Hand-over note after the visit to a regional river and forest authority.

They want an unmanned fixed-wing survey aircraft, a drone of 3 m span, to map flood banks and fire damage that their small multicopters cannot cover in a day. With the neighbouring authorities that makes 60 a year. A crew of two rigs it beside a van, with hand tools and no workshop within reach.

What they need:
- At least 2.5 hours in the air at 80 km/h or more.
- 2.5 kg of camera equipment. They own the camera: a 100 mm stabilised ball on a flange with four M3 screws on an 84 mm square. It reaches 110 mm below the flange and 52 mm above it. It looks straight down, and its thermal half sees through neither glass nor plastic.
- Under 25 kg at take-off, the limit of their operating class.
- Take-off and landing on its own wheels from short mown strips, at a sink rate of up to 2 m/s. In the air, 3 g at full load.
- Taken apart, no piece longer than the van's 1.7 m load bay.
- It stands outdoors all year. Reckon with skin temperatures from -15 to 60 °C.
- The propeller must stop from a switch outside the aircraft, at least 0.6 m from the blades, and also by radio.

Money: they will pay a price that leaves us about €9,000 to build one, without the camera, with tooling written off over the first year.

On our side: we are a light-engineering shop for plastics, wood and small metal parts. We have no lay-up room for glass or carbon fibre, and two people for assembly.

---

Positions are in mm: x aft from the nose, y to starboard, z up from the ground.

**What the air and the strip ask for**

I budget 15 kg dry and 18 kg with fuel. For flight strength I take 20 kg, for landing 21 kg. At a lift-to-drag ratio of 10 and 25 m/s, 20 kg needs 20 × 9.81 / 10 × 25 = 490 W, or about 820 W at the shaft with 60% propeller efficiency.

**1. Petrol, because batteries break the 25 kg limit**

An electric aircraft of 25 kg would need about 1.0 kW for 2.5 h. That is 2.55 kWh, or 14 kg of cells at 180 Wh/kg. With the payload, 8 kg would remain for everything else, and pod, wing, tail and gear alone take about 9 kg. A bought 35 cc two-stroke and a 3.9-litre tank do it. The tank stands near the centre of gravity, so burning fuel moves the balance by only about 10 mm.

**2. Propeller behind, one boom through its middle**

A propeller in the nose would blow exhaust over the open camera port. Behind the pod, a 440 mm propeller leaves two ways to carry the tail:
- Two booms outside the blades would stand more than 220 mm from the centre line. That is in the removable wing panels, so wings and tail would have to be rigged together, with two joints and two sets of wiring.
- One boom on the centre line needs one joint, but the propeller must turn round it.

I take the single boom and pay for it with a hollow spindle and a belt.

**3. The spindle that carries the tail**

The spindle is 7075, 25 mm outside and 19 mm inside at the hub, with the tail wiring through it. In a hard landing (decision 6) a 1.4 kg tail at 19 g pulls down with 261 N at about x 1880. At x 1236 that makes 168 N m, or 164 MPa. The propeller hub runs on two 6805 bearings, 99 mm apart, and the boom's load does not pass through them.

**4. Engine under the boom, tied to it**

The engine hangs cylinder down on four rubber mounts, its shaft 64 mm below the boom. An HTD 8M belt, 20 mm wide, runs from 22 to 24 teeth. At the engine's 3.3 N m peak the mean belt pull is 3.3 / 0.028 = 118 N. Bolted only to the firewall, the engine would stay put while the boom flexed, and the belt tension would swing. So a yoke clamps the engine's nose to the boom stub, and an eccentric in it moves the shaft 1 mm either way to set the tension. Air enters by a top scoop and two side ducts, and two baffles force it past the fins.

**5. A wing that may grow in the sun**

The chord is 314 mm at the root, for about 0.9 m² in all. At 20 kg and a lift coefficient of 1.3 it stalls near 16.5 m/s.

At 3 g the lift is about 196 N per metre of span. At the root that makes 196 × 1.376² / 2 = 186 N m. The 7075 joiner, 25.4 × 2.1 mm, takes it at 225 MPa, and about the same at its lock-screw hole. Outboard of the joiner the 6061 spar tube, 28.6 × 1.4 mm, sees 108 N m and 140 MPa.

The shell is ABS: two skins, three webs, a rear spar and a nose strip. Between 20 and 60 °C it grows about 3 mm more than the aluminium. It is therefore fixed to the spar at the root and slides on it outboard.

**6. Landing gear**

Both main legs are one 7075 leaf, 50 × 9.53 mm, clamped by bolts beside it so that no hole weakens the bend. Two separate legs would need two stiff root fittings. With a full tank and the heaviest camera equipment, 21 kg at 2 m/s, each leg takes 21 J. With an estimated 77 N/mm that is 1,800 N and 23 mm of travel, and 17 g on the aircraft. The stress at the clamp is 1,800 × 183 / 757 = 435 MPa before the tyres take a share, and the leaf yields at 500 MPa. A leaf 32 mm wide would reach 540 MPa and stay bent. The price of the stiffer leaf is a harder knock when the tank is nearly empty: 19 g at 18 kg.

The nose leg's spring starts at 60 N, above its static load of 45 N with the heaviest camera equipment. Over its 22 mm it takes (60 + 255) / 2 × 0.022 = 3.5 J. In a flat landing at 2 m/s its 4.6 kg share brings 9.2 J, so it strikes its stop: it needs a longer stroke or a stiffer spring.

Tail-down, the bumper touches at about 19° and the propeller would only at 27°.

**7. Camera and balance**

The camera's flange lies on the equipment deck at z 308, so the ball ends flush with the belly in an open port. The two battery packs sit far forward, at x 247, to keep the centre of gravity ahead of the neutral point. By how much, with the tank empty, has to be worked out.

**8. Seven like servos**

Each gives 1.1 N m rated, through equal 22 mm arms.
- Aileron at 25 m/s: 383 Pa × 0.63 m × 0.08² m² × 0.2 = 0.3 N m.
- Each elevator and the rudder: under 0.15 N m.
- Steering: 45 N × 28 mm trail × 0.7 = 0.9 N m. Its arm gives way at 1.1 N m, before the gears suffer.

**9. Supply, leads and hoses**

Two 7.4 V, 20 Ah packs hold 296 Wh. The load is about 64 W, so they last 4.6 h and no generator is needed. Each pack feeds the rail through its own fuse and diode. Servo leads run through the ribs and the boom, with keyed plugs at both wing roots and the boom joint. The fuel hose leaves the top of the tank, so a loose hose cannot drain it.

**How each family is made at 60 a year**

An injection tool for a 1.1 m pod half, at perhaps €60,000, would add €1,000 to every aircraft, and moulded fibre is closed to us. So cost sets the materials:
- Pod halves, hatch and wing skins: ABS, formed and routed. All are open shapes that lift off a mould.
- Cowl, outer decks, wing roots, tail and control surfaces: sintered PA12, with bosses and servo bays built in and holes to let the powder out.
- Frames, inner decks and ribs: laser-cut birch plywood that locates itself by tabs and notches. The wing webs are laser-cut ABS.
- Spar tubes and boom: sawn aluminium tube. Spindle, hub, coupling and eccentric: turned.
- Main leaf: cut and rolled. Nose-leg tube and piston: turned and ground 42CrMo4.
- Tank: rotation-moulded HDPE. Propeller: routed beech.
- Bought: engine, belt and its small pulley, bearings, servos, tyres, ball links, and the electronics except the power board.

**Order of assembly**

1. Join firewall, gear plate with webs and boom frame. Fit the leaf and the engine.
2. Add longerons, tank frame, floor and nose frames, then the nose leg and wheels.
3. Fit equipment deck, electronics and saddle.
4. Fit boom stub with spindle, eccentric, yoke, hub and belt. Set the tension.
5. Close the pod halves. Add hatch seals, camera, tank, wing centre and propeller.
6. Plug in the tail, close the cowl, slide on the wings, and set the hatch on its magnets.

In the field, one M4 screw holds each wing and two hold the tail. The cowl halves come off sideways with propeller and tail in place. The tank lifts out once the wing centre is off, which four M6 bolts hold.

**Check against the brief**

- Span 3 m: met, 3,000 mm.
- 2.5 h: to be tested. The fuel allows 1.4 kg per kWh at the estimated power.
- 80 km/h: to be tested. Designed for 90.
- 2.5 kg of camera equipment, camera's interface and clear view: the interface is met, with four M3 nuts on an 84 mm square, 110 mm free below the flange and 52 mm above. The view is open straight down, but the nose wheel enters it about 28° ahead, so the crew must be asked for their lens angle. The deck has yet to be calculated for 19 g. The aircraft must not fly without the camera or an equal weight, because the balance then moves behind the neutral point. So each aircraft comes with a ballast weight for the same four screws, as heavy as the crew's own camera. A switch under the flange must also lock out the electric starter asked for below until it feels one or the other.
- Under 25 kg: met on estimate. The pieces add up to about 17 kg dry, 2 kg over my own budget, and 20 kg full. That counts 1.6 kg of camera equipment; the full 2.5 kg makes 21 kg.
- 2 m/s sink: to be drop-tested, once the nose leg is changed so that it no longer strikes its stop. At 21 kg the leaf reaches 435 MPa without the tyres' help, 13% below its yield point, which leaves room for the starter's weight. The plywood that holds the leaf is not calculated, and must be before release.
- Short mown strips: to be tested, on 90 mm main wheels and a 72 mm nose wheel.
- Rigging with hand tools: met. Four M4 screws hold wings and tail.
- 3 g: to be load-tested. At 21 kg the joiner sees 236 MPa and the spar tube 147 MPa, against yield points of about 500 and 240 MPa; the bonded shell and the sintered wing roots are not calculated, and have to be before that test.
- 1.7 m load bay: met. The longest piece is the pod with probe and spindle, 1,530 mm.
- -15 to 60 °C: to be tested. The aileron rods move about 1.3 mm against their bushes, and have 2 mm. Rain is to be tested too. The hatch's front and rear seams would let it drip on the electronics, so a rubber strip lies under each; at the sides the hatch's frame rests on the deck, 2 mm above the seam. Whether the magnets still hold the hatch shut on its strips has to be tested. The camera's port is open in flight; for parking, each aircraft comes with a lid that is strapped round the pod.
- Stop switch: met, 685 mm ahead of the blades; the autopilot also cuts the ignition by radio.
- €9,000: not costed; parts, tooling and labour have to be priced. Tool-free sintering, laser-cut frames and simple forming moulds serve it.
- Two people for assembly: not shown; the hours per aircraft need adding up.

A weak spot I do not accept: the engine is started by flipping the propeller, and the choke is close to the blades. An electric starter on the flywheel and a choke cable led forward to the stop switch must keep hands away; the starter's current, and its weight behind the balance point, have to be worked out. The model below still lacks these, the nose leg's longer stroke or stiffer spring, the switch under the camera's flange, the ballast weight, the parking lid and the temperature sensor asked for below, and all must be in it before it is released.

Weak spots still open: there is no cooling fan, so ground runs must be short; a temperature sensor on the cylinder head must warn the crew. Wing and tail tips are bonded, so repairing a damaged surface means cutting a tip free or changing the unit. The authority must be asked whether spare units will do; if not, the tips need screws.

design.py (build123d, millimetres) builds the pieces and their assembly, and ends with product, the parts list, where each made piece names the folder of its shop programs. Its other words: bodies: what moves as one, the first standing still; joins: how the copies of a body hold; joints: a tree, each at 0 in the pose drawn; stops: copies that meet at the end of a range; loops: pins that close a linkage; couples: gears, screws, belts and cables; rolls: how it runs on the floor; springs: their two ends; cables: drawn only; order: each copy with the way it comes from, and how far; show: about six seconds of the product at work; along: threaded on before the wire is fixed; yearly: how many are made in a year; spec: the ratings, loads, sizes and flows of such a product; drives: what moves each axis; tools: tool points with their payload; balances: it walks, flies, swims or balances. Part 1 of 4:

FILE: design.py
"""Fixed-wing survey drone of 3 m span. x runs aft from the nose, y to starboard, z up from the ground."""
import math
from bisect import bisect
from functools import cache
from itertools import accumulate

from build123d import *


ON_BASE = (Align.CENTER, Align.CENTER, Align.MIN)
BOND = 0.15  # glue line round skins and frames
SEAM, CORNER = 0.7, 1.6  # gap round covers, and the radius in the corners of their openings
END_ROOM = 2.5  # beyond the end of a spar or hinge rod, on which a plastic shell shrinks in the cold

# Pod. Rows: x, port, starboard, bottom, top, fullness above and below, height of the widest line
POD_WALL, POD_STATIONS = 1.5, 56
POD = [(x, -half, half, low, high, above, below, mid) for x, half, low, high, above, below, mid in [
    (3, 11, 244, 266, 2, 2, 255), (15, 26, 231, 283, 2, 2.1, 255), (40, 45, 215, 309, 2, 2.2, 258),
    (80, 64, 202, 340, 2.1, 2.4, 264), (140, 83, 195, 375, 2.2, 2.6, 274), (220, 98, 193, 406, 2.3, 2.8, 286),
    (320, 108, 195, 426, 2.4, 2.9, 294), (450, 110, 199, 436, 2.6, 3, 297), (580, 110, 202, 442, 2.9, 3, 299),
    (750, 110, 206, 450, 3.2, 3, 312), (930, 109, 210, 454, 3.2, 3, 316), (1030, 105, 213, 455, 3, 3, 320),
    (1110, 99, 216, 455, 2.8, 2.8, 322), (1200, 81, 228, 451, 2.6, 2.6, 326), (1270, 58, 257, 443, 2.7, 2.5, 336),
    (1314, 42, 294, 438, 3, 2.5, 350)]]
AXIS_Z = 397  # of propeller, boom and tailplane
SHOULDER = [(x, y - r, y + r, AXIS_Z - r, AXIS_Z + r, 2, 2, AXIS_Z) for x, y, r in [
    (950, 94, 3), (1000, 91, 13), (1060, 83, 19), (1110, 77, 21), (1200, 60, 23), (1270, 38, 25), (1320, 17, 27)]]
SCOOP = [(x, -half, half, 420, high, 3.5, 2, 440) for x, half, high in [
    (1052, 40, 474), (1120, 42, 479), (1190, 37, 478), (1250, 27, 464), (1300, 12, 436)]]
PROBE_Z, PROBE_OUT = 255, 125
HATCH_FRONT, HATCH_END, SILL_Z, HATCH_RAKE = 163, 575, 305, 32
DECK_Z, CENTRE_FRONT, CENTRE_END, COWL_X, COWL_END = 370, 688, 1016, 1110, 1307
DECK_LAP = 6  # the front deck laps under the wing roots
SEAL_LAP, SEAL_DEPTH = 6, 8  # of the hatch's seals: reach beyond the seam, and how far the rear one stands into the pod
PANEL_X, PANEL_LOW, PANEL_HIGH = 908, 258, 348
DUCT_X, DUCT_END, DUCT_Z, DUCT_HIGH, DUCT_FLOOR = 985, 1074, 304, 54, 80
PANEL_VENT = (3, 992, 266)  # diameter, x, z
SEAM_SCREWS = [(1120, 222), (1301, 298), (1172, 473.5)]
SEAM_HOLE, HUB_GAP = 3.8, 3.5  # for those screws; and round the hub's flange, which moves with the boom
BAFFLE_X, BAFFLE_T, BAFFLE_LEDGE, BAFFLE_GAP = 1158, 0.46, 8, 2
FILLER_X, FILLER_D, FILLER_TOP = 713, 26, 449
FILLER_THREAD, FILLER_SEAL = (22, 1.5, 12), (31, 436, 444)  # diameter, pitch, depth; diameter, bottom, top
FILLER_VENT = 1.5  # passage of the cap's valve
SWITCH_X, SWITCH_Y, SWITCH_Z = (630, 660), 91, 393
LIFT_HOLE, LIFT_X, LIFT_Z, LIFT_FLOOR = 22, 535, 331, 93

# Frames and trays of birch plywood
PLY, THIN_PLY, THICK_PLY, GEAR_PLY, RIB_PLY, TAB_PLAY = 6, 4, 9, 12, 3, 0.2
NOSE_FRAME_X, BAY_FRAME_X, TANK_FRAME_X, BOOM_FRAME_X, FIREWALL_X = 176, 312, 580, 905, 1056
DECK_PLATE_Z, SADDLE_Z, NOSE_PLATE_Z, GEAR_PLATE_Z = 302, 366, 211, 219
LONGERON, FLOOR_Z, FLOOR_X, FLOOR_HALF = 8, 233, 452, 70
LONGERONS = [(side * y, z - LONGERON / 2) for y, z in ((58, FLOOR_Z), (90, DECK_PLATE_Z)) for side in (-1, 1)]
DECK_TABS, SADDLE_TABS, TAB, BATTERY_STOP = 52, 72, 20, 16
MAGNETS = [(x, side * y) for x, y in ((205, 80), (556, 98)) for side in (-1, 1)]
WING_BOLTS = [(x, side * 90) for x in (746, 962) for side in (-1, 1)]
WING_BOLT_Z = 382
GROMMET_HOLE, T_NUT_HOLE, LOOM_Y, LOOM_Z, RISER_Y, TAIL_RISER_X = 11, 4.2, 88, 324, 82, 868
FIREWALL_WAYS = THROTTLE_WAY, IGNITION_WAY, FUEL_WAY = [(22, 272), (60, 304), (-34, 422)]
TANK_WAYS = PORT_WAY, STARBOARD_WAY, TAIL_WAY, DECK_WAY = [(-LOOM_Y, LOOM_Z), (LOOM_Y, LOOM_Z), (-LOOM_Y, LOOM_Z + 22), (52, SWITCH_Z)]
RAIL_Y, RAIL_H, GEAR_WEB_Y, GEAR_WEB_H, GEAR_FINGERS = 72.5, 40, 41, 44, (935, 1000)  # y of the inboard faces
POST, POST_REACH, POST_SPIGOT, COWL_TAB = 10, 37, 6.5, 2.5
PANEL_POST = (BOOM_FRAME_X + PLY + POST_REACH, 101, 285)  # where a vent panel's screw meets its post
COWL_POSTS = [(FIREWALL_X + THICK_PLY + POST_REACH, y, z) for y, z in ((90.5, 339), (82, 269))]

# Equipment. A box: length, width, height
TANK_X, TANK, TANK_WALL, TANK_CORNER, TANK_STRAPS, OUTLET_AT = 767, (250, 140, 130), 3, 22, (680, 805), (842, -22)
BATTERY_X, BATTERY, STRAP_W, STRAP_T = 247, (126, 58, 56), 20, 1.5  # far forward, to bring the centre of gravity ahead of the neutral point
CAMERA_X, CAMERA_D, CAMERA_Z, VIEW_PORT, BEZEL_TOP, BEZEL_WALL = 385, 100, 248, (124, 100), 222, 2
CAMERA_BOLTS = [(i * 42, j * 42) for i in (-1, 1) for j in (-1, 1)]
TRAY_X, TRAY, TRAY_OPENING = 514, (444, 574, 87), (116, 160, 30)  # tray: front, end, half width; opening: length, width, corner
TRAY_SCREWS = [(452, -77), (452, 77), (566, 78)]
BOARD_AT, BOARD, BOARD_LIFT = (514, -48), (104, 70, 1.6), 5
BOARD_PLUGS = {"pack A": (-46, -12), "pack B": (-46, 12), "autopilot": (-6, 30), "computer": (-4, -29), "steering": (9, -29), "throttle": (22, -29), "left aileron": (35, -29),
               "tail": (46, -7), "right aileron": (46, 14), "ignition": (37, 30), "switch": (27, 30), "master": (17, 30)}
BOARD_HOLES = [(i * (BOARD[0] / 2 - 4.5), j * (BOARD[1] / 2 - 4.5)) for i in (-1, 1) for j in (-1, 1)]
BOARD_POSTS, CAMERA_HOLES = [(BOARD_AT[0] + x, BOARD_AT[1] + y) for x, y in BOARD_HOLES], [(CAMERA_X + x, y) for x, y in CAMERA_BOLTS]
AUTOPILOT_AT, AUTOPILOT, PAD = (514, 52), (84, 44, 18), (12, 12, 5)
COMPUTER, RADIO, GNSS, AIRSPEED, IGNITION = (96, 84, 42), (76, 44, 16), (46, 46, 16), (26, 20, 12), (56, 34, 22)
COMPUTER_AT, RADIO_AT, GNSS_AT, AIRSPEED_AT, IGNITION_AT = (514, 0), (0, 230), (611, 0), (0, 268), (57, 366)
VIDEO_ANTENNA = (17, 28)  # diameter, and length under the computer
EAR, EAR_T = 4.5, 2  # screw centre beyond a box, and thickness of its ears

# Wing. A section: leading edge, crest, start of the straight wedge, trailing edge, then height and wedge slope above and below
WING_Z, SPAN, ROOT_Y, TIP_Y, WING_TE = 423, 3000, 124, 1372, 1014
WING_SKIN, SKIN_RUN_OUT, PRINT_WALL = 1.2, 2.3, 1
ROOT_FOIL = (700, 790, 868, WING_TE, 26, 0.145, 25, 0.11)
TIP_FOIL = (722, 800, 868, WING_TE, 27, 0.145, 19.5, 0.11)
TIP_ROWS = [(TIP_Y + BOND, 0, 1), (1412, 0, 1), (1450, 0, 1), (1477, 8, 0.9), (1493, 36, 0.62), (SPAN / 2, 100, 0.2)]  # y, set back, share of thickness
PANEL_Y = ROOT_Y + 0.5
SPAR_X, SPAR_Z, SPAR_D, SPAR_WALL, SPAR_END = 794, 425, 28.575, 1.4, 1062
JOINER_D, JOINER_WALL, JOINER_L, LOCK_Y, LOCK_HOLE = 25.4, 2.1, 900, 200, 9
LOCK_PLUG = (21.1, 16)  # diameter and length of the tapped plugs in the joiner
DOWEL_X, DOWEL_D, PLUG_X, PLUG_D, PLUG_SLEEVE, LEAD_IN = 880, 7.938, 840, 14, 18, 1
REAR_SPAR_X, REAR_SPAR_T, NOSE_STRIP, NOSE_STRIP_WALL = 928, 1.5, 9.525, 0.8
WEB_X, WEB_PITCH, WEB_T, WEB_EDGE, WEB_POST, WEB_BAY = 770, 47, 1.5, 6, 9, 66
WEBS = [*((WEB_X + k * WEB_PITCH, WEB_T, 12) for k in range(3)), (REAR_SPAR_X, REAR_SPAR_T, 1)]  # front face, thickness, height of the halving joints with the ribs
RIB_Y = [PANEL_Y, 330, 530, 729, 1049, TIP_Y - RIB_PLY]  # inboard faces
AILERON_X, AILERON_Z, AILERON_R, AILERON_L, SHROUD_X, AILERON_ROD = 944, 424.2, 9.8, 313, 938, 5
BUSH_L, BRIDGE_T, BRIDGE_PEGS, PEG_SLOT = 4, 4.6, (AILERON_R + 1.5, 34), (5.8, 5)
AILERON_ROD_Y = (RIB_Y[3] + RIB_PLY - BUSH_L, TIP_Y + 2)  # the rod passes right through the tip rib's bush, and stays in it when the wing grows in the sun
BRIDGE_Y = RIB_Y[4] + RIB_PLY - BUSH_L / 2  # the middle bush locates the aileron, which has 2.7 to grow at each end
AILERON_Y = [BRIDGE_Y + way * (BRIDGE_T + AILERON_L) / 2 for way in (-1, 1)]

# One boom and one fin, on the centre line
BOOM_D, BOOM_WALL, BOOM_X, BOOM_END = 38.1, 0.9, 1466, 1900
RIVET_HOLE, RIVET_GRIP, RIVET_SEAT, COUPLING_RIVETS, TAIL_RIVETS = 3.3, 2.75, 20.7, (1480, 1510), (1815, 1865)
TAIL_X, TAIL_END, FIN_Z, FIN_TOP = 1765, 2072, 436, 686
FIN_FOIL = (1792, 1890, 1998, 2069, 13, 0.09, 13, 0.09)
FIN_TOP_FOIL = (1897, 1945, 1998, 2069, 9, 0.09, 9, 0.09)
HORN_ROWS = [(FIN_TOP + 1, 0, 1), (704, 10, 0.98), (719, 27, 0.85), (729, 50, 0.55), (734, 80, 0.2)]
STAB_FOIL = (1922, 1968, 2010, 2076, 11, 0.105, 11, 0.105)
STAB_ROOT, STAB_END = 35, 363
STAB_TIP_ROWS = [(STAB_END + BOND, 0, 1), (382, 0, 1), (400, 1, 0.98), (413, 8, 0.85), (421, 25, 0.58), (425, 60, 0.2)]
TAIL_CONE = [(x, -half, half, AXIS_Z - half, AXIS_Z + half, 2, 2, AXIS_Z) for x, half in [
    (TAIL_X, 20.5), (1850, 21), (1920, 21), (2000, 16), (TAIL_END, 8)]]
BUMPER = [(x, -half, half, low, 404, 2, 2, 390) for x, half, low in [
    (1832, 4, 381), (1880, 10, 366), (1935, 12, 347), (1965, 12, 344), (2005, 10, 351), (2079, 3, 376)]]
STRAKE = [(x, -half, half, 402, high, 2.5, 2, 411) for x, half, high in [(1480, 4, 418), (1620, 7, 426), (1760, 9, 434), (1860, 9, 435)]]
RUDDER_X, RUDDER_R, RUDDER_HORN_Z, RUDDER_LUG = 2010, 6.2, 500, (654, 664)
ELEVATOR_X, ELEVATOR_R, ELEVATOR_Y = 2022, 6.6, (STAB_ROOT + STAB_END) / 2
TAIL_SPAR_D, TAIL_SPAR_WALL, STAB_SPAR_X, FIN_SPAR_X, FIN_SPAR, HINGE_ROD = 12.7, 0.9, 1939, 1924, (412, 640), 3
RUDDER_ROD, ELEVATOR_ROD, STAB_SPAR_HALF = (424, 684), (23, 376), 378
ELEVATOR_L, HINGE_BUSH = STAB_END - STAB_ROOT - 1, 5
ELEVATOR_BUSHES = (-ELEVATOR_L / 2, -BUSH_L / 2, ELEVATOR_L / 2 - BUSH_L)  # at both ends and at the horn
RUDDER_BUSHES, FIN_BUSH = (FIN_Z + 1, RUDDER_HORN_Z - 4.5, RUDDER_LUG[0] - 0.4 - BUSH_L), RUDDER_LUG[1] - BUSH_L

# Servo linkages are parallelograms, square at neutral
ARM, ARM_T, ROD_CENTRES, BALL_Z, LINK_REACH, LINK_THREAD, STUD_L = 22, 4, 55, 5, 15, 8, 9
SERVO_EARS = [(y, z) for y in (-10.5, 25.5) for z in (-13, -33)]
LID_X, LID_T, LID = 8.5, 0.76, (-20.5, 35.5, -57, 4)
LID_SCREWS = [(y, z) for y in (-17, 32) for z in (-53, -8)]
SERVO_PLUG_AT, SERVO_SOCKET = (-1.8, 9.5, -51), (8, 12, 7)  # where plug and socket meet, under the lid
BRACKET_H, BRACKET_SCREWS, BAY_MIDDLE = 30, (-1, 16), -23

# Landing gear
PRESS = 0.01  # interference of the wheel bearings; the other seats take a multiple
PIN_HOLE, PIVOT_HOLE = 3 - 2 * PRESS, 3.03
STRUT_X, NOSE_AXLE_X, NOSE_TYRE, MAIN_X, MAIN_TYRE = 212, 240, (72, 24, 30), 965, (90, 29, 42)  # tyre: diameter, width, seat
STRUT_D, STRUT_LOW, STRUT_TOP, TUBE_D, PISTON_D, STROKE = 18, 164, 258, 13, 10, 22
COLLAR_Z, COLLAR_TOP, CROWN_Z, CROWN_TOP, FORK_GAP, FORK_W = 128, 159.9, 75, 90, 26, 34
PISTON_TOP, STOP_PIN_Z, GUIDE_TOP, SPRING_L, TUBE_TOP, CROSS_BOLT_Z, CROWN_PIN_Z = 190, 182, 214, 97, 298, 291, 82
STEERING_Z = 280  # top of the steering arm
STRUT_BOLTS = [(15 * math.cos(math.radians(a)), 15 * math.sin(math.radians(a))) for a in (60, 180, 300)]
LINK_X, LINK_LOW, LINK_HIGH, UPPER_LINK, LOWER_LINK = 225, 85, 133, 20, 31
LINK_EYE, LINK_W, LINK_T, LINK_PLAY = 7, 14, 7.8, 0.05  # across an eye; widths of the upper and the lower link; side play
LINK_SPANS = (LINK_HIGH - LINK_LOW, LINK_HIGH - LINK_LOW - STROKE)  # from pin to pin: extended, and pressed home
KNEE_DROP, KNEE_DROP_HOME = ((UPPER_LINK ** 2 - LOWER_LINK ** 2 + span ** 2) / (2 * span) for span in LINK_SPANS)
KNEE_OPEN, KNEE_SHUT = (math.degrees(math.acos((UPPER_LINK ** 2 + LOWER_LINK ** 2 - span ** 2) / (2 * UPPER_LINK * LOWER_LINK))) for span in LINK_SPANS)
LINK_SWING, KNEE_SWING = math.degrees(math.acos(KNEE_DROP_HOME / UPPER_LINK) - math.acos(KNEE_DROP / UPPER_LINK)), KNEE_OPEN - KNEE_SHUT
KNEE = (LINK_X + math.sqrt(UPPER_LINK ** 2 - KNEE_DROP ** 2), LINK_HIGH - KNEE_DROP)
BRACE_T, BRACE_W, BRACE_ANGLE, BRACE_RUN, BRACE_R, BRACE_BOLT_X = 3.04, 10, 38, 15, 3.5, 303
LEG_T, LEG_FLAT, LEG_ARCH, LEG_ANKLE, LEG_ANGLE, LEG_W, LEG_FOOT_W, LEG_PAD = 9.53, 40, 110, 82, 54, 50, 22, 10  # the legs join inside the belly
LEG_Z, CLAMP, CLAMP_Y, CLAMP_BOLTS = GEAR_PLATE_Z - LEG_T / 2, (LEG_W + 18, 14, 6.35), 33, (-28, 28)  # the bolts straddle the leaf
LEG_SLOT = 134  # across the belly, with room for the leaf to flex
LEG_HOLES = [(x, side * CLAMP_Y) for side in (-1, 1) for x in CLAMP_BOLTS]
LEG_SHIN = (LEG_Z - MAIN_TYRE[0] / 2 - LEG_PAD - LEG_ARCH * (1 - math.cos(math.radians(LEG_ANGLE))) - LEG_ANKLE * math.cos(math.radians(LEG_ANGLE))) / math.sin(math.radians(LEG_ANGLE))
LEG_Y = LEG_FLAT + LEG_ARCH * math.sin(math.radians(LEG_ANGLE)) + LEG_SHIN * math.cos(math.radians(LEG_ANGLE)) + LEG_ANKLE * (1 - math.sin(math.radians(LEG_ANGLE)))
LONG_SPACER, SHORT_SPACER, SPACER_D, AXLE_HOLE, CONE_D, CONE_L = 10, 3, 7.938, 6.1, 15.875, 9
SPRING_D, SPRING_WIRE, SPRING_COILS, SPRING_FREE = 9.7, 1.9, 32, 104  # 60 to 255 N over the stroke
WHEEL_Y = LEG_Y + LEG_T / 2 + CONE_L + 10

# The propeller turns round the boom, belt-driven from the engine below
BELT_CENTRES, BELT_X, BELT_W, BELT_PITCH, ENGINE_TEETH, HUB_TEETH = 63.95, 1236, 20, 8, 22, 24  # HTD 312-8M-20
BELT_MARGIN, GROOVE_W, GROOVE_DEPTH, TOOTH_R = 1.5, 5.4, 3.6, 0.8
ENGINE_PULLEY_D, HUB_PULLEY_D = (teeth * BELT_PITCH / math.pi - 1.37 for teeth in (ENGINE_TEETH, HUB_TEETH))
CRANK_Z, ENGINE_X, THROTTLE_Y = AXIS_Z - BELT_CENTRES, 1115, -48
CRANKCASE_D, FINS_D, FINS_TOP, HEAD_DROP, ENGINE_LAND = 56, 62, 37, 88, 32
CHOKE_AT, NEEDLES = (-32, -7), [(-20, -11), (-12, -11)]  # x and z from the engine's origin, to starboard
ENGINE_PITCH, ENGINE_LUG, MOUNT_D, MOUNT_L, MOUNT_STUD, SHIELD_T = 54, 10, 20, 15, 18, 0.38
YOKE_X, YOKE_T, YOKE_EYE, YOKE_BORE, YOKE_WAIST, ECCENTRICITY = 1213, 9.53, 48, BOOM_D + 0.05, 32, 1
ENGINE_BOLTS = [(i * ENGINE_PITCH / 2, j * ENGINE_PITCH / 2) for i in (-1, 1) for j in (-1, 1)]
STUB_X, STUB_END, STUB_WALL, STUB_BORE, STUB_SCREW_X = 899, 1223, 1.8, 35, 1200
STUB_FLAT = 13  # below the axis, where the stub lies in the boom frame
SPINDLE_X, SPINDLE_END, SPINDLE_BORE, SPIGOT_D, COUPLING_X, COUPLING_SCREW_X = 1183, 1405, 14.287, 23, 1354, 1377
HUB_END, HUB_D, FLANGE_D, FLANGE_T, PROP_PCD = 1342, 44, 68, 7, 56
PROP_X, PROP_T, PROP_D, PROP_ANGLE, SPINNER_L = 1326, 22, 440, 43, 28
BOSS_D = 70
BLADE = [(24, 46, 20, 0, 2.8), (36, 43, 18.5, 4, 2.6), (52, 38, 13.5, 16, 2.3), (76, 37, 8.5, 24, 2.1), (110, 40, 6, 23, 2),
         (150, 36, 4.6, 18, 2), (190, 27, 3.4, 14, 2), (PROP_D / 2, 15, 2.4, 12, 2)]  # radius, chord, thickness, pitch angle, fullness


def section(x, y0, y1, z0, z1, above, below, mid):
    """The outline across X at x. Fullness 2 is an ellipse, 6 nearly square."""
    y, half, edges = (y0 + y1) / 2, (y1 - y0) / 2, []
    for high, power in ((z1 - mid, above), (z0 - mid, below)):
        turns = [k * math.pi / 400 for k in range(401)]
        fine = [Vector(x, y + half * math.copysign(abs(math.cos(t)) ** (2 / power), math.cos(t)),
                       mid + high * (math.sin(t) ** (2 / power) if 0 < k < 400 else 0)) for k, t in enumerate(turns)]
        run = [0, *accumulate((b - a).length for a, b in zip(fine, fine[1:]))]
        spots = [(bisect(run, s := run[-1] * k / 12) - 1, s) for k in range(1, 12)]
        points = [fine[0], *(fine[i] + (fine[i + 1] - fine[i]) * ((s - run[i]) / (run[i + 1] - run[i])) for i, s in spots), fine[-1]]
        ways = [Vector(0, 0, way * math.copysign(run[-1] / 12, high)) for way in (1, -1)]
        edges.append(Edge.make_spline(points, ways, parameters=list(range(13)), scale=False))
    return Wire(edges)


def even(rows, count, wall=0):
    """Rows at even steps on curves through the given ones that never overshoot them; with wall, those of the room inside."""
    steps = [math.hypot(b[0] - a[0], max(abs(v - u) for u, v in zip(a[1:5], b[1:5]))) for a, b in zip(rows, rows[1:])]
    rates = [[(v - u) / h for u, v in zip(a, b)] for a, b, h in zip(rows, rows[1:], steps)]
    slopes = [rates[0], *([2 * p * q / (p + q) if p * q > 0 else 0 for p, q in zip(a, b)] for a, b in zip(rates, rates[1:])), rates[-1]]
    out = []
    for i in range(count):
        s, k = i * sum(steps) / (count - 1), 0
        while k < len(steps) - 1 and s > steps[k]:
            s, k = s - steps[k], k + 1
        t, h = s / steps[k], steps[k]
        ends = list(zip(rows[k], rows[k + 1], slopes[k], slopes[k + 1]))
        row = [(1 + 2 * t) * (1 - t) ** 2 * a + t * (1 - t) ** 2 * h * p + t * t * (3 - 2 * t) * b + t * t * (t - 1) * h * q for a, b, p, q in ends]
        rate = [6 * t * (1 - t) * (b - a) / h + (1 - t) * (1 - 3 * t) * p + t * (3 * t - 2) * q for a, b, p, q in ends]
        for j in range(1, 5):
            row[j] += wall * math.hypot(1, rate[j] / rate[0]) * (1 if j % 2 else -1)
        out.append(row)
    return out


def body(rows, count, wall=0):
    """A smooth solid along X through the rows; with wall, the room inside it."""
    return Solid.make_loft([section(*row) for row in even(rows, count, wall)])


@cache
def pod_rows(wall):
    return even(POD, 700, wall)


def pod_row(x, wall):
    rows = pod_rows(wall)
    k = bisect([row[0] for row in rows], x)
    return between(rows[k - 1], rows[k], (x - rows[k - 1][0]) / (rows[k][0] - rows[k - 1][0]))


def pod_half_width(x, z, wall=0):
    _, _, half, low, high, above, below, mid = pod_row(x, wall)
    share, power = ((z - mid) / (high - mid), above) if z > mid else ((mid - z) / (mid - low), below)
    return half * max(1 - share ** power, 0) ** (1 / power)


def block(x0, x1, y0, y1, z0, z1):
    return Solid.make_box(abs(x1 - x0), abs(y1 - y0), abs(z1 - z0), Plane((min(x0, x1), min(y0, y1), min(z0, z1))))


def rod(d, start, end):
    way = Vector(end) - Vector(start)
    return Solid.make_cylinder(d / 2, way.length, Plane(start, z_dir=way))


def aerofoil(foil, inset=0, end=None, edge=1.0):
    """A wing section in XY, or the room inset in it; it is cut square at end, or else where it gets too thin."""
    nose, crest, wedge, tail, *sides = foil
    sides = [(1, *sides[:2]), (-1, *sides[2:])]
    if end is None:
        end = tail - max(0, *((inset + 0.3 - edge) / slope for _, _, slope in sides))
    edges, corners, nose, back = [], [], nose + inset, wedge - crest
    for way, high, slope in sides:
        top, knee = way * (high - inset), way * (edge + slope * (tail - wedge) - inset)
        corners.append((end, knee - way * slope * (end - wedge)))
        edges += [Edge.make_bezier((nose, 0), (nose, 0.55 * top), (nose + 0.4 * (crest - nose), top), (crest, top)),
                  Edge.make_bezier((crest, top), (crest + 0.4 * back, top), (wedge - 0.3 * back, knee + way * 0.3 * back * slope), (wedge, knee)),
                  Edge.make_line((wedge, knee), corners[-1])]
    return Wire([*edges, Edge.make_line(*corners)])


def between(a, b, share):
    return tuple(u + (v - u) * share for u, v in zip(a, b))


def wing_foil(y):
    return between(ROOT_FOIL, TIP_FOIL, (y - ROOT_Y) / (TIP_Y - ROOT_Y))


def fin_foil(z):
    return between(FIN_FOIL, FIN_TOP_FOIL, (z - FIN_Z) / (FIN_TOP - FIN_Z))


def shrunk(foil, back, share):
    """The section of a rounded tip: its nose set back, and a share of its thickness."""
    nose, crest, wedge, tail, *sides = foil
    return (nose + back, crest + 0.7 * back, wedge + 0.2 * back, tail, *(share * v for v in sides))


def station(y, z=WING_Z):
    """The plane of a wing section."""
    return Plane((0, y, z), x_dir=(1, 0, 0), z_dir=(0, -1, 0))


def level(z):
    return Plane.XY.offset(z)


def wing_body(y0, y1, inset=0, end=None):
    return Solid.make_loft([station(y) * aerofoil(wing_foil(y), inset, end) for y in (y0, y1)], ruled=True)


def stab_body(y0, y1, inset=0, end=None):
    return Solid.extrude(Face(station(y0, AXIS_Z) * aerofoil(STAB_FOIL, inset, end)), (0, y1 - y0, 0))


def fin_body(z0, z1, inset=0, end=None):
    return Solid.make_loft([level(z) * aerofoil(fin_foil(z), inset, end) for z in (z0, z1)], ruled=True)


def tip_body(foil, rows, plane, inset=0):
    """A rounded tip, or the room in it, which ends short of the last row."""
    rows = even([(*row, 0, 0) for row in rows], 11)[:10 if inset else 11]
    return Solid.make_loft([plane(at - inset) * aerofoil(shrunk(foil, back, share), inset, edge=0.5 + 0.5 * share) for at, back, share, _, _ in rows])


@cache
def pod(wall=0):
    return body(POD, POD_STATIONS, wall)


@cache
def shoulder(side, wall=0):
    solid = body(SHOULDER if not wall else SHOULDER[1:], 12, wall)
    return solid if side > 0 else solid.mirror(Plane.XZ)


@cache
def scoop(wall=0):
    return body(SCOOP, 12, wall)


def wing_root():
    """The stub of the wing, which flares into the pod at its nose and underneath."""
    nose, crest, wedge, tail, high, slope, low, under = ROOT_FOIL
    flare = [(ROOT_Y - 16 * k, grow) for k, grow in enumerate((0, 1.5, 6, 11, 14, 15, 15))]
    return Solid.make_loft([station(y) * aerofoil((nose - 0.7 * grow, crest, wedge, tail, high, slope, low + grow, under + grow / 150)) for y, grow in flare])


def rake(x, z):
    """The point at height z of the hatch's raked front edge that starts from x at the sill."""
    return (x - (z - SILL_Z) * math.tan(math.radians(HATCH_RAKE)), z)


def pod_trim():
    """What the router leaves of a pod half, seen from the side."""
    with BuildSketch() as trim:
        Polygon((0, 180), (COWL_X - BOND, 180), (COWL_X - BOND, PANEL_LOW), (PANEL_X, PANEL_LOW), (PANEL_X, PANEL_HIGH), (COWL_X - BOND, PANEL_HIGH),
                (COWL_X - BOND, DECK_Z), (HATCH_END, DECK_Z), (HATCH_END, SILL_Z), rake(HATCH_FRONT, SILL_Z), rake(HATCH_FRONT, 400), (0, 400), align=None)
        fillet([v for v in trim.vertices() if v.X == PANEL_X or v.Y == SILL_Z], CORNER)
    return trim.sketch


def belly_openings():
    """Seen from below: the nose strut's flange, its brace and the brace's screw, the camera's port, the drain of the tank bay, and the main legs with their clamps."""
    with BuildSketch() as openings:
        with Locations((STRUT_X, 0)):
            Circle(STRUT_FLANGE / 2 + 1)
        with Locations((BRACE_BOLT_X + 7, 0)):
            RectangleRounded(55, BRACE_W + 6, 5, align=(Align.MAX, Align.CENTER))
        with Locations((CAMERA_X, 0)):
            SlotOverall(*VIEW_PORT)
        with Locations((TANK_FRAME_X + RIB_PLY + 6, 0)):
            Circle(6)
        with Locations((MAIN_X, 0)):
            RectangleRounded(LEG_W + 7, LEG_SLOT, 5)
            RectangleRounded(CLAMP[0] + 5, 2 * CLAMP_Y + CLAMP[1] + 6, 5)
    return openings.sketch


@cache
def make_pod_right():
    trim, openings = Plane.XZ.offset(-BOND / 2) * pod_trim(), level(180) * belly_openings()
    with BuildPart() as half:
        add(pod())
        extrude(trim, amount=-130, mode=Mode.INTERSECT)
        add(pod(POD_WALL), mode=Mode.SUBTRACT)
        extrude(openings, amount=50, mode=Mode.SUBTRACT)
    return half.part


def other_hand(part):
    with BuildPart() as other:
        add(part.mirror(Plane.XZ))
    return other.part


def laid(part, place):
    """The part in the position in which it is made."""
    with BuildPart() as other:
        add(place * part)
    return other.part


def make_pod_left():
    return other_hand(make_pod_right())


def hatch_trim():
    front = HATCH_FRONT + SEAM / math.cos(math.radians(HATCH_RAKE))
    with BuildSketch() as trim:
        Polygon(rake(front, SILL_Z + SEAM), (HATCH_END - SEAM, SILL_Z + SEAM), (HATCH_END - SEAM, 460), rake(front, 460), align=None)
    return trim.sketch


def make_hatch():
    trim = Plane.XZ * hatch_trim()
    with BuildPart() as hatch:
        add(pod())
        extrude(trim, amount=130, both=True, mode=Mode.INTERSECT)
        add(pod(POD_WALL), mode=Mode.SUBTRACT)
        add(rod(LIFT_HOLE, (LIFT_X, 90, LIFT_Z), (LIFT_X, 120, LIFT_Z)), mode=Mode.SUBTRACT)
    return hatch.part


def slice_of(solid, x0, x1, z0=DECK_Z + BOND, z1=500):
    return Compound((solid & block(x0, x1, -130, 130, z0, z1)).solids())


def make_finger_cup():
    """Bonded behind the hole in the hatch, whose edge a finger hooks under"""
    with BuildPart() as cup:
        add(rod(LIFT_HOLE + 7, (LIFT_X, LIFT_FLOOR - 1.2, LIFT_Z), (LIFT_X, 120, LIFT_Z)))
        add(pod(POD_WALL + BOND), mode=Mode.INTERSECT)
        add(rod(LIFT_HOLE + 3, (LIFT_X, LIFT_FLOOR, LIFT_Z), (LIFT_X, 120, LIFT_Z)), mode=Mode.SUBTRACT)
    return cup.part


def make_front_hatch_seal():
    """Bonded under the rim of the nose, and reaches under the hatch's front edge"""
    low = DECK_PLATE_Z + PLY + THIN_PLY + 2
    with BuildSketch() as trim:
        Polygon(rake(HATCH_FRONT - SEAL_LAP, low), rake(HATCH_FRONT + SEAL_LAP, low), rake(HATCH_FRONT + SEAL_LAP, 460), rake(HATCH_FRONT - SEAL_LAP, 460), align=None)
    strip = Plane.XZ * trim.sketch
    with BuildPart() as seal:
        add(pod(POD_WALL + BOND))
        extrude(strip, amount=130, both=True, mode=Mode.INTERSECT)
        add(pod(2 * POD_WALL), mode=Mode.SUBTRACT)
    return seal.part


def make_rear_hatch_seal():
    """Bonded on the face of the tank frame, and reaches under the hatch's rear edge"""
    inside = Solid.extrude(Face(section(*pod_row(HATCH_END - 2 * SEAL_LAP, SEAL_DEPTH))), (30, 0, 0))
    with BuildPart() as seal:
        add(slice_of(pod(POD_WALL + BOND), HATCH_END - SEAL_LAP, TANK_FRAME_X, DECK_PLATE_Z + PLY + BOND))
        add(inside, mode=Mode.SUBTRACT)
    return seal.part


def make_front_deck():
    """Bonded to the wing roots, and lifts off with them to free the tank."""
    outside = slice_of(pod(), HATCH_END, CENTRE_FRONT - BOND)
    across = lambda d, x, y0, y1: rod(d, (x, SWITCH_Y + y0, SWITCH_Z), (x, SWITCH_Y + y1, SWITCH_Z))
    with BuildPart() as lap:
        add(slice_of(pod(POD_WALL / 2), CENTRE_FRONT - 4, CENTRE_FRONT - 1, DECK_Z + 6))
        add(slice_of(pod(POD_WALL + BOND), CENTRE_FRONT - 3, CENTRE_FRONT + DECK_LAP, DECK_Z + 7))
        add(pod(2 * POD_WALL), mode=Mode.SUBTRACT)
    with BuildPart() as deck:
        add(outside)
        add(pod(POD_WALL), mode=Mode.SUBTRACT)
        add(lap.part)
        for x in SWITCH_X:  # sunk pads of the switches
            add(across(20, x, -3, 16) & pod(POD_WALL / 2))
            add([across(14, x, 0, 18), across(6.3, x, -6, 6)], mode=Mode.SUBTRACT)
    return deck.part


@cache
def make_wing_root_right():
    """The top of the pod with the wing's root; it carries joiner, dowel and wing socket, and is bolted to the saddle. In two halves"""
    saddle_top, bolts = SADDLE_Z + PLY, [(x, y) for x, y in WING_BOLTS if y > 0]
    outside = [slice_of(solid, x, CENTRE_END) for solid, x in ((pod(), CENTRE_FRONT), (wing_root(), CENTRE_FRONT + 1), (shoulder(1), CENTRE_FRONT))]
    stub_room = Solid.extrude(Face(station(0) * aerofoil(ROOT_FOIL, POD_WALL + 0.5, 975)), (0, ROOT_Y - 4, 0))
    starboard, (seal, seal_low, seal_top) = block(600, 1100, 0, 130, 300, 500), FILLER_SEAL
    with BuildPart() as within:
        add(slice_of(pod(POD_WALL / 2), CENTRE_FRONT, CENTRE_END))
        add(Solid.extrude(Face(station(60) * aerofoil(ROOT_FOIL, 1, 985)), (0, 45, 0)))
    with BuildPart() as web:
        with BuildSketch(station(bolts[0][1] + 1.5, 0)):
            Polygon((730, saddle_top), (980, saddle_top), (980, 460), (730, 460), align=None)
            with Locations((PLUG_X, SPAR_Z - 14), (922, SPAR_Z - 22)):
                Circle(20, mode=Mode.SUBTRACT)
        extrude(amount=3)
        add([rod(18, (x, y, saddle_top), (x, y, 460)) for x, y in bolts])
        add(rod(seal + 4, (FILLER_X, 0, seal_low), (FILLER_X, 0, 460)) & starboard)  # collar of the filler's seal
        add(within.part, mode=Mode.INTERSECT)
    with BuildPart() as root:
        for solid in outside:
            add(solid)
        add(starboard, mode=Mode.INTERSECT)
        add(pod(POD_WALL), mode=Mode.SUBTRACT)
        add(stub_room, mode=Mode.SUBTRACT)
        add(web.part)
        add([rod(d + 4.4, (x, 0, SPAR_Z), (x, ROOT_Y - 1, SPAR_Z)) for x, d in ((SPAR_X, JOINER_D), (DOWEL_X, DOWEL_D))])
        add(rod(PLUG_SLEEVE + 4, (PLUG_X, ROOT_Y - 16, SPAR_Z), (PLUG_X, ROOT_Y - 1, SPAR_Z)))
        add([rod(d + 0.25, (x, -1, SPAR_Z), (x, 130, SPAR_Z)) for x, d in ((SPAR_X, JOINER_D), (DOWEL_X, DOWEL_D))], mode=Mode.SUBTRACT)
        add(Solid.make_cone(JOINER_D / 2, JOINER_D / 2 + 2 * LEAD_IN, 2 * LEAD_IN, Plane((SPAR_X, ROOT_Y - LEAD_IN, SPAR_Z), z_dir=(0, 1, 0))), mode=Mode.SUBTRACT)
        add(rod(PLUG_SLEEVE + 0.2, (PLUG_X, ROOT_Y - 17, SPAR_Z), (PLUG_X, 130, SPAR_Z)), mode=Mode.SUBTRACT)
        add([rod(12.6, (x, y, WING_BOLT_Z), (x, y, 470)) for x, y in bolts], mode=Mode.SUBTRACT)
        add([rod(10.2, (x, y, 360), (x, y, 400)) for x, y in bolts], mode=Mode.SUBTRACT)
        add([rod(d, (FILLER_X, 0, 400), (FILLER_X, 0, top)) for d, top in ((FILLER_D + 2, 470), (seal + 0.1, seal_top))], mode=Mode.SUBTRACT)
    return root.part


def make_wing_root_left():
    return other_hand(make_wing_root_right())


def engine_cover(x0, x1, z0):
    """A length of the pod with its two shoulders and the scoop, and the rooms inside them."""
    outside = [slice_of(solid, x0, x1, z0) for solid in (pod(), shoulder(-1), shoulder(1), scoop())]
    back = min(x1 + 5, COWL_END - 2)
    inside = [slice_of(pod(POD_WALL), x0 - 5, back, 200), *(slice_of(shoulder(side, POD_WALL), 1068, back, 200) for side in (-1, 1)),
              slice_of(scoop(POD_WALL), 1072, 1270, 200)]
    return outside, inside


def make_rear_deck():
    outside, inside = engine_cover(CENTRE_END + SEAM, COWL_X - BOND, DECK_Z + BOND)
    mouth = slice_of(scoop(POD_WALL), 1040, 1075, 456.5)
    with BuildPart() as deck:
        for solid in outside:
            add(solid)
        for solid in (*inside, mouth):
            add(solid, mode=Mode.SUBTRACT)
    return deck.part


@cache
def whole_cowl():
    """It parts on the centre line, so that each half comes off sideways with propeller and tail in place."""
    outside, inside = engine_cover(COWL_X + BOND, COWL_END, 200)
    root = slice_of(pod(POD_WALL / 2), COWL_X + 1, COWL_X + 9, 200)
    opening = Solid.extrude(Face(section(*pod_row(BAFFLE_X - 1, BAFFLE_LEDGE))), (4, 0, 0))
    ledge = block(BAFFLE_X, BAFFLE_X + POD_WALL, -130, 130, 200, 500) - opening
    lugs, holes = [], []
    for side in (-1, 1):
        for x, y, z in COWL_POSTS:  # tabs between the vent panel and its posts
            lugs += [block(x - 6, COWL_X + 3, side * y, side * (y + COWL_TAB), z - 5, z + 5), block(COWL_X, COWL_X + 8, side * y, side * 110, z - 5, z + 5) & root]
            holes.append(rod(3.4, (x, side * (y - 1), z), (x, side * (y + COWL_TAB + 1), z)))
    for x, z in SEAM_SCREWS:
        lugs.append(rod(10, (x, -7, z), (x, 70, z)) & (scoop if z > AXIS_Z else pod)(POD_WALL / 2))
        holes += [rod(d, (x, y0, z), (x, y1, z)) for d, y0, y1 in ((4, -8, 0), (SEAM_HOLE, 0, 3), (6.6, 3, 75))]
    with BuildPart() as cowl:
        for solid in outside:
            add(solid)
        for solid in inside:
            add(solid - ledge, mode=Mode.SUBTRACT)
        for lug in lugs:
            add(lug)
        add(holes, mode=Mode.SUBTRACT)
        add(rod(FLANGE_D + 2 * HUB_GAP, (COWL_END - 4, 0, AXIS_Z), (COWL_END + 1, 0, AXIS_Z)), mode=Mode.SUBTRACT)
        with BuildSketch(Plane.YZ.offset(COWL_END - 4)):  # cooling air leaves under the hub
            with Locations((0, 330)), GridLocations(13, 0, 4, 1):
                SlotOverall(44, 10, rotation=90)
        extrude(amount=5, mode=Mode.SUBTRACT)
        with BuildSketch(level(215)):  # and by the belly, behind the baffle
            with Locations((1195, 0)), GridLocations(0, 18, 1, 4):
                SlotOverall(60, 10)
            with Locations((1260, 0)):  # the exhaust stub stands clear in the outflow
                RectangleRounded(60, 40, 14)
        extrude(amount=68, mode=Mode.SUBTRACT)
        add([rod(6, (x, -100, z), (x, -55, z)) for x, z in ((1180, 393), (1204, 403))], mode=Mode.SUBTRACT)  # breather holes
    return cowl.part


COWL_LAY = Rot(0, 0, 30)  # a cowl half stands across the corners of the printer


def make_cowl_left():
    return laid(whole_cowl().split(Plane.XZ, Keep.TOP), COWL_LAY)


def make_cowl_right():
    return laid(whole_cowl().split(Plane.XZ, Keep.BOTTOM), COWL_LAY.inverse())


def make_baffle():
    """One is bonded in each half of the cowl. They shut the bay round the engine, so that the inlets' air must pass the fins; a little goes over the crankcase to the belt"""
    outline, fins = frame_outline(BAFFLE_X - BAFFLE_T, BAFFLE_T), HEAD_DROP - FINS_TOP + 3 * BAFFLE_GAP
    with BuildPart() as baffle:
        with BuildSketch():
            add(outline)
            holes([(0, AXIS_Z)], BOOM_D + 2 * BAFFLE_GAP)
            holes([(0, CRANK_Z)], CRANKCASE_D + 2 * BAFFLE_GAP)
            window((0, CRANK_Z - FINS_TOP + BAFFLE_GAP - fins / 2), FINS_D + 1, fins, 3)
            window((0, CRANK_Z - 30), 38, 30, 3)
            window((0, CRANK_Z + 36), 22, 30, 3)
            with Locations((BOND, 0)):
                Rectangle(130, 500, align=(Align.MIN, Align.MIN), mode=Mode.INTERSECT)
        extrude(amount=BAFFLE_T)
    return baffle.part


def make_panel_post():
    """Stands on a frame and takes a screw of a vent panel; z = 0 is the face round its insert"""
    with BuildPart() as post:
        with BuildSketch(Plane.YZ.offset(-POST_REACH)), Locations((0, -POST / 2)):
            Rectangle(POST, POST)
        extrude(amount=POST_REACH + POST / 2)
        with BuildSketch(Plane.YZ.offset(-POST_REACH)), Locations((0, -POST / 2)):
            Rectangle(POST_SPIGOT, POST_SPIGOT)
        extrude(amount=-PLY)
        Cylinder(2, 3 * POST, mode=Mode.SUBTRACT)
    return post.part


def duct(grow):
    """The flush inlet: it widens and sinks toward the engine bay."""
    ends = [(DUCT_X, 7, pod_half_width(DUCT_X, DUCT_Z) + 0.3), (DUCT_END, DUCT_HIGH / 2, DUCT_FLOOR)]
    return Solid.make_loft([Wire.make_polygon([(x, y - grow, DUCT_Z - h - grow), (x, 125, DUCT_Z - h - grow), (x, 125, DUCT_Z + h + grow), (x, y - grow, DUCT_Z + h + grow)])
                            for x, h, y in ends], ruled=True)


PANEL_SEATS = [PANEL_POST, *((x, y + COWL_TAB, z) for x, y, z in COWL_POSTS)]


@cache
def vent_panel():
    vent, vent_x, vent_z = PANEL_VENT
    with BuildPart() as panel:
        add(pod() & block(PANEL_X + SEAM, COWL_X - BOND, 50, 130, PANEL_LOW + SEAM, PANEL_HIGH - SEAM))
        add(pod(POD_WALL), mode=Mode.SUBTRACT)
        add(duct(POD_WALL) & pod(POD_WALL / 2))
        add(duct(0), mode=Mode.SUBTRACT)
        for x, y, z in PANEL_SEATS:
            add(rod(11, (x, y, z), (x, 115, z)) & pod(POD_WALL / 2))
            add([rod(6.6, (x, y + 3, z), (x, 115, z)), rod(3.4, (x, y - 1, z), (x, 115, z))], mode=Mode.SUBTRACT)
        add(rod(vent, (vent_x, 85, vent_z), (vent_x, 120, vent_z)), mode=Mode.SUBTRACT)  # vent of the tank bay
    return panel.part


def make_vent_panel_right():
    with BuildPart() as panel:
        add(vent_panel())
        with BuildSketch(Plane.XZ.offset(-90)), Locations((ENGINE_X, CRANK_Z)):  # for the choke's knob, and a screwdriver to the mixture needles
            with Locations(CHOKE_AT):
                Circle(5.5)
            with Locations(*NEEDLES):
                Circle(2.5)
        extrude(amount=-25, mode=Mode.SUBTRACT)
    return panel.part


def make_vent_panel_left():
    return other_hand(vent_panel())


def make_window_bezel():
    """The well of the camera's port, which closes round the ball. It has no pane, which would blind the thermal lens"""
    with BuildPart() as bezel:
        with BuildSketch(level(BEZEL_TOP)), Locations((CAMERA_X, 0)):
            SlotOverall(*(size + 2 * BEZEL_WALL for size in VIEW_PORT))
        extrude(amount=-35)
        add(pod(POD_WALL + BOND), mode=Mode.INTERSECT)
        with BuildSketch(level(BEZEL_TOP - 1.2)), Locations((CAMERA_X, 0)):
            SlotOverall(*VIEW_PORT)
        extrude(amount=-35, mode=Mode.SUBTRACT)
        with BuildSketch(level(BEZEL_TOP)), Locations((CAMERA_X, 0)):
            Circle(CAMERA_D / 2 - 5)
        extrude(amount=-5, mode=Mode.SUBTRACT)
    return bezel.part


def turned(profile):
    """A round piece about Z from its half section, as (radius, z); a third number is the radius of the arc that leads there."""
    with BuildPart() as piece:
        with BuildSketch(Plane.XZ):
            with BuildLine():
                for a, b in zip(profile, profile[1:] + profile[:1]):
                    if len(b) > 2:
                        RadiusArc(a[:2], b[:2], -b[2])
                    else:
                        Line(a[:2], b)
            make_face()
        revolve(axis=Axis.Z)
    return piece.part


PROBE_COLLAR = [(4.05, -3), (6, -3), (10.5, 1.5), (10.5, 2.85), (7.4, 2.85), (7.4, 4.85), (10.5, 4.85), (12, 7.5), (12, 20), (11.5, 20.5), (4.05, 20.5)]


def make_probe_collar():
    """Its groove takes the rims of both pod halves."""
    return turned(PROBE_COLLAR)


# Frames
def frame_outline(x, thickness, top=500):
    """The inside of the pod over a frame's thickness, less the glue line, up to top."""
    a, b = (pod_row(at, POD_WALL + BOND) for at in (x, x + thickness))
    row = (0, max(a[1], b[1]), min(a[2], b[2]), max(a[3], b[3]), min(a[4], b[4]), *a[5:])
    face = Plane.YZ.to_local_coords(Face(section(*row)))
    return face & Face(Wire.make_polygon([(-130, 0), (130, 0), (130, top), (-130, top)]))


def plan_outline(x0, x1, z, inset=0):
    """The inside of the pod at height z, less the glue line."""
    xs = [x0 + (x1 - x0) * k / 16 for k in range(17)]
    side = Edge.make_spline([Vector(x, pod_half_width(x, z, POD_WALL + BOND) - inset) for x in xs])
    other = side.mirror(Plane.XZ)
    return Face(Wire([side, Edge.make_line(side @ 1, other @ 1), other, Edge.make_line(other @ 0, side @ 0)]))


def slots(places, length, width):
    """Slots for tabs, or square holes for longerons, in the sketch at hand."""
    with Locations(*places):
        Rectangle(length + TAB_PLAY, width + TAB_PLAY, mode=Mode.SUBTRACT)


def holes(places, d):
    with Locations(*places):
        Circle(d / 2, mode=Mode.SUBTRACT)


def window(at, length, width, r):
    with Locations(at):
        RectangleRounded(length, width, r, mode=Mode.SUBTRACT)


def tabs(y, z, above=0):
    """Two tabs through the plate that lies on height z."""
    with Locations((-y, z), (y, z)):
        Rectangle(TAB, 2 * (PLY + above))


def ears(at, size, along):
    """Where the two screws of a box stand; along is 0 or 1."""
    reach = size[0] / 2 + EAR
    return [(at[0] + way * reach * (1 - along), at[1] + way * reach * along) for way in (-1, 1)]


def bracket_screws(name):
    """Where the screws of a servo bracket pass through its frame."""
    points = [bay_point(name, 0, y, BAY_MIDDLE).position for y in BRACKET_SCREWS]
    return [(p.Y, p.Z) for p in points]


def make_nose_frame():
    outline = frame_outline(NOSE_FRAME_X, PLY, DECK_PLATE_Z)
    with BuildPart() as frame:
        with BuildSketch():
            add(outline)
            tabs(DECK_TABS, DECK_PLATE_Z, BATTERY_STOP)
            slots([(0, NOSE_PLATE_Z + THICK_PLY / 2)], 2 * TAB, THICK_PLY)
            holes([(48, 262)], 36)
            holes(bracket_screws("steering"), 3.4)
        extrude(amount=PLY)
    return frame.part


def make_bay_frame():
    outline = frame_outline(BAY_FRAME_X, PLY, DECK_PLATE_Z)
    with BuildPart() as frame:
        with BuildSketch():
            add(outline)
            tabs(DECK_TABS, DECK_PLATE_Z, BATTERY_STOP)
            slots([(0, NOSE_PLATE_Z + THICK_PLY / 2)], 2 * TAB, THICK_PLY)
            slots(LONGERONS, LONGERON, LONGERON)
            window((0, 265), 164, 46, 16)
        extrude(amount=PLY)
    return frame.part


def both(y, z):
    return [(-y, z), (y, z)]


def post_holes(posts):
    slots([at for _, y, z in posts for at in both(y - POST / 2, z)], POST_SPIGOT, POST_SPIGOT)


RAIL_TABS, GEAR_WEB_TABS = both(RAIL_Y + THIN_PLY / 2, SADDLE_Z - RAIL_H / 2), both(GEAR_WEB_Y + PLY / 2, GEAR_PLATE_Z + GEAR_PLY + GEAR_WEB_H / 2)


def make_tank_frame():
    """A closed bulkhead between the electrics and the tank bay."""
    outline = frame_outline(TANK_FRAME_X, RIB_PLY)
    with BuildPart() as frame:
        with BuildSketch():
            add(outline)
            slots(LONGERONS, LONGERON, LONGERON)
            slots([(0, FLOOR_Z + THIN_PLY / 2)], 2 * FLOOR_HALF, THIN_PLY)
            slots(RAIL_TABS, THIN_PLY + BOND, TAB)
            holes(TANK_WAYS, GROMMET_HOLE)
        extrude(amount=RIB_PLY)
    return frame.part


def make_boom_frame():
    """Its ear stands through the saddle and holds the front of the boom stub, in a hole with a flat."""
    outline = frame_outline(BOOM_FRAME_X, PLY, SADDLE_Z)
    with BuildPart() as frame:
        with BuildSketch():
            add(outline)
            tabs(SADDLE_TABS, SADDLE_Z)
            with Locations((0, AXIS_Z - 20)):
                SlotOverall(104, 64, rotation=90)
            slots(LONGERONS, LONGERON, LONGERON)
            slots([(0, GEAR_PLATE_Z + GEAR_PLY / 2)], 2 * TAB, GEAR_PLY)
            holes([(0, AXIS_Z)], BOOM_D + BOND)
            with Locations((0, AXIS_Z - STUB_FLAT - BOND / 2)):
                Rectangle(BOOM_D, 10, align=(Align.CENTER, Align.MAX))
            slots(RAIL_TABS, THIN_PLY + BOND, TAB)
            slots(GEAR_WEB_TABS, PLY + BOND, TAB)
            post_holes([PANEL_POST])
            holes(both(LOOM_Y, LOOM_Z), GROMMET_HOLE)
            window((0, 310), 110, 60, 24)
        extrude(amount=PLY)
    return frame.part

def make_firewall():
    outline = frame_outline(FIREWALL_X, THICK_PLY)
    with BuildPart() as wall:
        with BuildSketch():
            add(outline)
            slots([(0, GEAR_PLATE_Z + GEAR_PLY / 2)], 2 * TAB, GEAR_PLY)
            holes([(0, AXIS_Z)], BOOM_D + BOND)
            holes([(y, CRANK_Z + z) for y, z in ENGINE_BOLTS], 5.2)
            slots(GEAR_WEB_TABS, PLY + BOND, TAB)
            post_holes(COWL_POSTS)
            for side in (-1, 1):
                window((side * (DUCT_FLOOR + 20), DUCT_Z), 40, DUCT_HIGH + 2, 2)
            holes(FIREWALL_WAYS, GROMMET_HOLE)
            holes(bracket_screws("throttle"), 3.4)
            holes(ears(IGNITION_AT, IGNITION, 1), T_NUT_HOLE)
        extrude(amount=THICK_PLY)
    return wall.part


def make_nose_plate():
    x0, x1 = NOSE_FRAME_X + PLY, BAY_FRAME_X
    with BuildPart() as plate:
        with BuildSketch():
            with Locations(((x0 + x1) / 2, 0)):
                Rectangle(x1 - x0, 76)
                Rectangle(x1 - x0 + 2 * PLY, 2 * TAB)
            holes([(STRUT_X, 0)], STRUT_D + TAB_PLAY)
            holes([(STRUT_X + x, y) for x, y in STRUT_BOLTS] + [(BRACE_BOLT_X, 0)], 4.5)
            holes([(266, 0)], 36)
        extrude(amount=THICK_PLY)
    return plate.part


def make_gear_plate():
    x0, x1, half = BOOM_FRAME_X + PLY, FIREWALL_X, GEAR_WEB_Y + PLY
    with BuildPart() as plate:
        with BuildSketch():
            Polygon((x0, -half), (x1 - 35, -half), (x1, 4 - half), (x1, half - 4), (x1 - 35, half), (x0, half), align=None)
            with Locations(((x0 - PLY + x1 + THICK_PLY) / 2, 0)):
                Rectangle(x1 - x0 + PLY + THICK_PLY, 2 * TAB)
            slots([(x, side * (half - PLY / 2)) for x in GEAR_FINGERS for side in (-1, 1)], TAB, PLY)
            holes([(MAIN_X + x, y) for x, y in LEG_HOLES], 5.5)
        extrude(amount=GEAR_PLY)
    return plate.part


def beam_outline(x0, x1, high, front, back):
    """A beam on edge between two frames, with a tab through each, in the sketch at hand."""
    with Locations((x0, 0)):
        Rectangle(x1 - x0, high, align=(Align.MIN, Align.CENTER))
    with Locations((x0 - front, 0)):
        Rectangle(x1 - x0 + front + back, TAB, align=(Align.MIN, Align.CENTER))


def make_gear_web():
    """One stands on each edge of the gear plate, and takes the twist of a one-wheel landing to the frames in bending."""
    with BuildPart() as web:
        with BuildSketch():
            beam_outline(BOOM_FRAME_X + PLY, FIREWALL_X, GEAR_WEB_H, PLY, THICK_PLY)
            with Locations(*[(x, -GEAR_WEB_H / 2) for x in GEAR_FINGERS]):
                Rectangle(TAB, 2 * GEAR_PLY)
        extrude(amount=PLY)
    return web.part


def make_saddle_rail():
    """Carries the saddle and the front wing bolt beside the tank's opening."""
    with BuildPart() as rail:
        with BuildSketch():
            beam_outline(TANK_FRAME_X + RIB_PLY, BOOM_FRAME_X, RAIL_H, RIB_PLY, PLY)
        extrude(amount=THIN_PLY)
    return rail.part


def make_floor():
    with BuildPart() as floor:
        with BuildSketch():
            with Locations(((FLOOR_X + BOOM_FRAME_X) / 2, 0)):
                Rectangle(BOOM_FRAME_X - FLOOR_X, 2 * FLOOR_HALF)
            for x in (640, 744, 848):
                window((x, 0), 88, 84, 20)
            holes(ears(COMPUTER_AT, COMPUTER, 0), T_NUT_HOLE)
            holes([COMPUTER_AT], VIDEO_ANTENNA[0] + 5)
        extrude(amount=THIN_PLY)
    return floor.part


def make_equipment_deck():
    """Carries batteries, camera and tray; its edge backs the sill. The recorder goes in through the tray's opening."""
    outline = plan_outline(NOSE_FRAME_X - 6, TANK_FRAME_X, DECK_PLATE_Z + PLY)
    with BuildPart() as deck:
        with BuildSketch():
            add(outline)
            slots([(x + PLY / 2, side * DECK_TABS) for x in (NOSE_FRAME_X, BAY_FRAME_X) for side in (-1, 1)], PLY, TAB)
            slots([(BATTERY_X, side * (BATTERY[1] + 2.5)) for side in (-1, 1)], STRAP_W + 2, 5)
            holes([(CAMERA_X, 0)], CAMERA_D + 4)
            holes(CAMERA_HOLES + TRAY_SCREWS, T_NUT_HOLE)
            holes(MAGNETS, 10.1)
            window((TRAY_X, 0), *TRAY_OPENING)
            holes([(x, y) for x, y in BOARD_POSTS if y < BOARD_AT[1]], 10)  # room for two of the board's nuts
            for side in (-1, 1):
                window((CAMERA_X, side * 72), 88, 22, 10)
                window((284, side * 76), 44, 24, 10)
            window((BATTERY_X - 3, 0), 108, 92, 10)  # with the batteries out, a hand reaches the nose leg's screws and its servo
        extrude(amount=PLY)
    return deck.part


def make_tray():
    """Lifts out with power board and autopilot."""
    front, end, half = TRAY
    with BuildPart() as tray:
        with BuildSketch():
            with Locations(((front + end) / 2, 0)):
                RectangleRounded(end - front, 2 * half, 6)
            holes(TRAY_SCREWS + BOARD_POSTS, 3.4)
            window((TRAY_X, 8), 90, 24, 10)
            window(BOARD_AT, 76, 42, 12)
        extrude(amount=THIN_PLY)
    return tray.part


def make_hatch_frame():
    z = DECK_PLATE_Z + PLY + THIN_PLY
    outline, opening = plan_outline(NOSE_FRAME_X - 12, HATCH_END - SEAL_LAP - 2, z), plan_outline(NOSE_FRAME_X - 1, HATCH_END + 5, z, 18)
    with BuildPart() as frame:
        with BuildSketch():
            add(outline)
            add(opening, mode=Mode.SUBTRACT)
            with Locations(*MAGNETS):
                Circle(8.5)
            holes(MAGNETS, 10.1)
        extrude(amount=THIN_PLY)
    return frame.part


def make_saddle():
    """The tank lifts out through its front opening."""
    outline = plan_outline(TANK_FRAME_X + RIB_PLY, FIREWALL_X, SADDLE_Z + PLY)
    with BuildPart() as saddle:
        with BuildSketch():
            add(outline)
            slots([(BOOM_FRAME_X + PLY / 2, side * SADDLE_TABS) for side in (-1, 1)], PLY, TAB)
            slots([(BOOM_FRAME_X + PLY / 2, 0)], PLY, 64)
            holes(WING_BOLTS, 7.6)
            holes([(PLUG_X, -RISER_Y), (PLUG_X, RISER_Y), (TAIL_RISER_X, -RISER_Y)], 10)
            window((TANK_X, 0), TANK[0] + 6, 2 * RAIL_Y, TANK_CORNER)
            window((1010, 0), 140, 96, 20)
        extrude(amount=PLY)
    return saddle.part


def make_longeron():
    with BuildPart() as strip:
        Box(BOOM_FRAME_X + PLY - BAY_FRAME_X, LONGERON, LONGERON, align=(Align.MIN, Align.CENTER, Align.CENTER))
    return strip.part


TANK_Z = FLOOR_Z + THIN_PLY
TANK_TOP, NECK_WASTE = TANK_Z + TANK[2], 8
NECK, OUTLET = Vector(FILLER_X - TANK_X, 0, FILLER_TOP - TANK_Z), Vector(OUTLET_AT[0] - TANK_X, OUTLET_AT[1], TANK[2])


def tank_body(inset):
    """As moulded, with a closed neck."""
    with BuildPart() as tank:
        with Locations((0, 0, TANK[2] / 2)):
            Box(*(size - 2 * inset for size in TANK))
        fillet(tank.edges(), TANK_CORNER - inset)
        with Locations((NECK.X, 0, TANK[2] / 2)):
            Cylinder(FILLER_D / 2 - inset, NECK.Z + NECK_WASTE - TANK[2] / 2 - inset, align=ON_BASE)
        rims = tank.edges().filter_by(GeomType.CIRCLE).filter_by(lambda e: abs(e.radius - FILLER_D / 2 + inset) < 0.01).sort_by(Axis.Z)
        fillet(rims[0], 6 + inset)
        fillet(tank.edges().sort_by(Axis.Z)[-1], 4 - inset)
    return tank.part
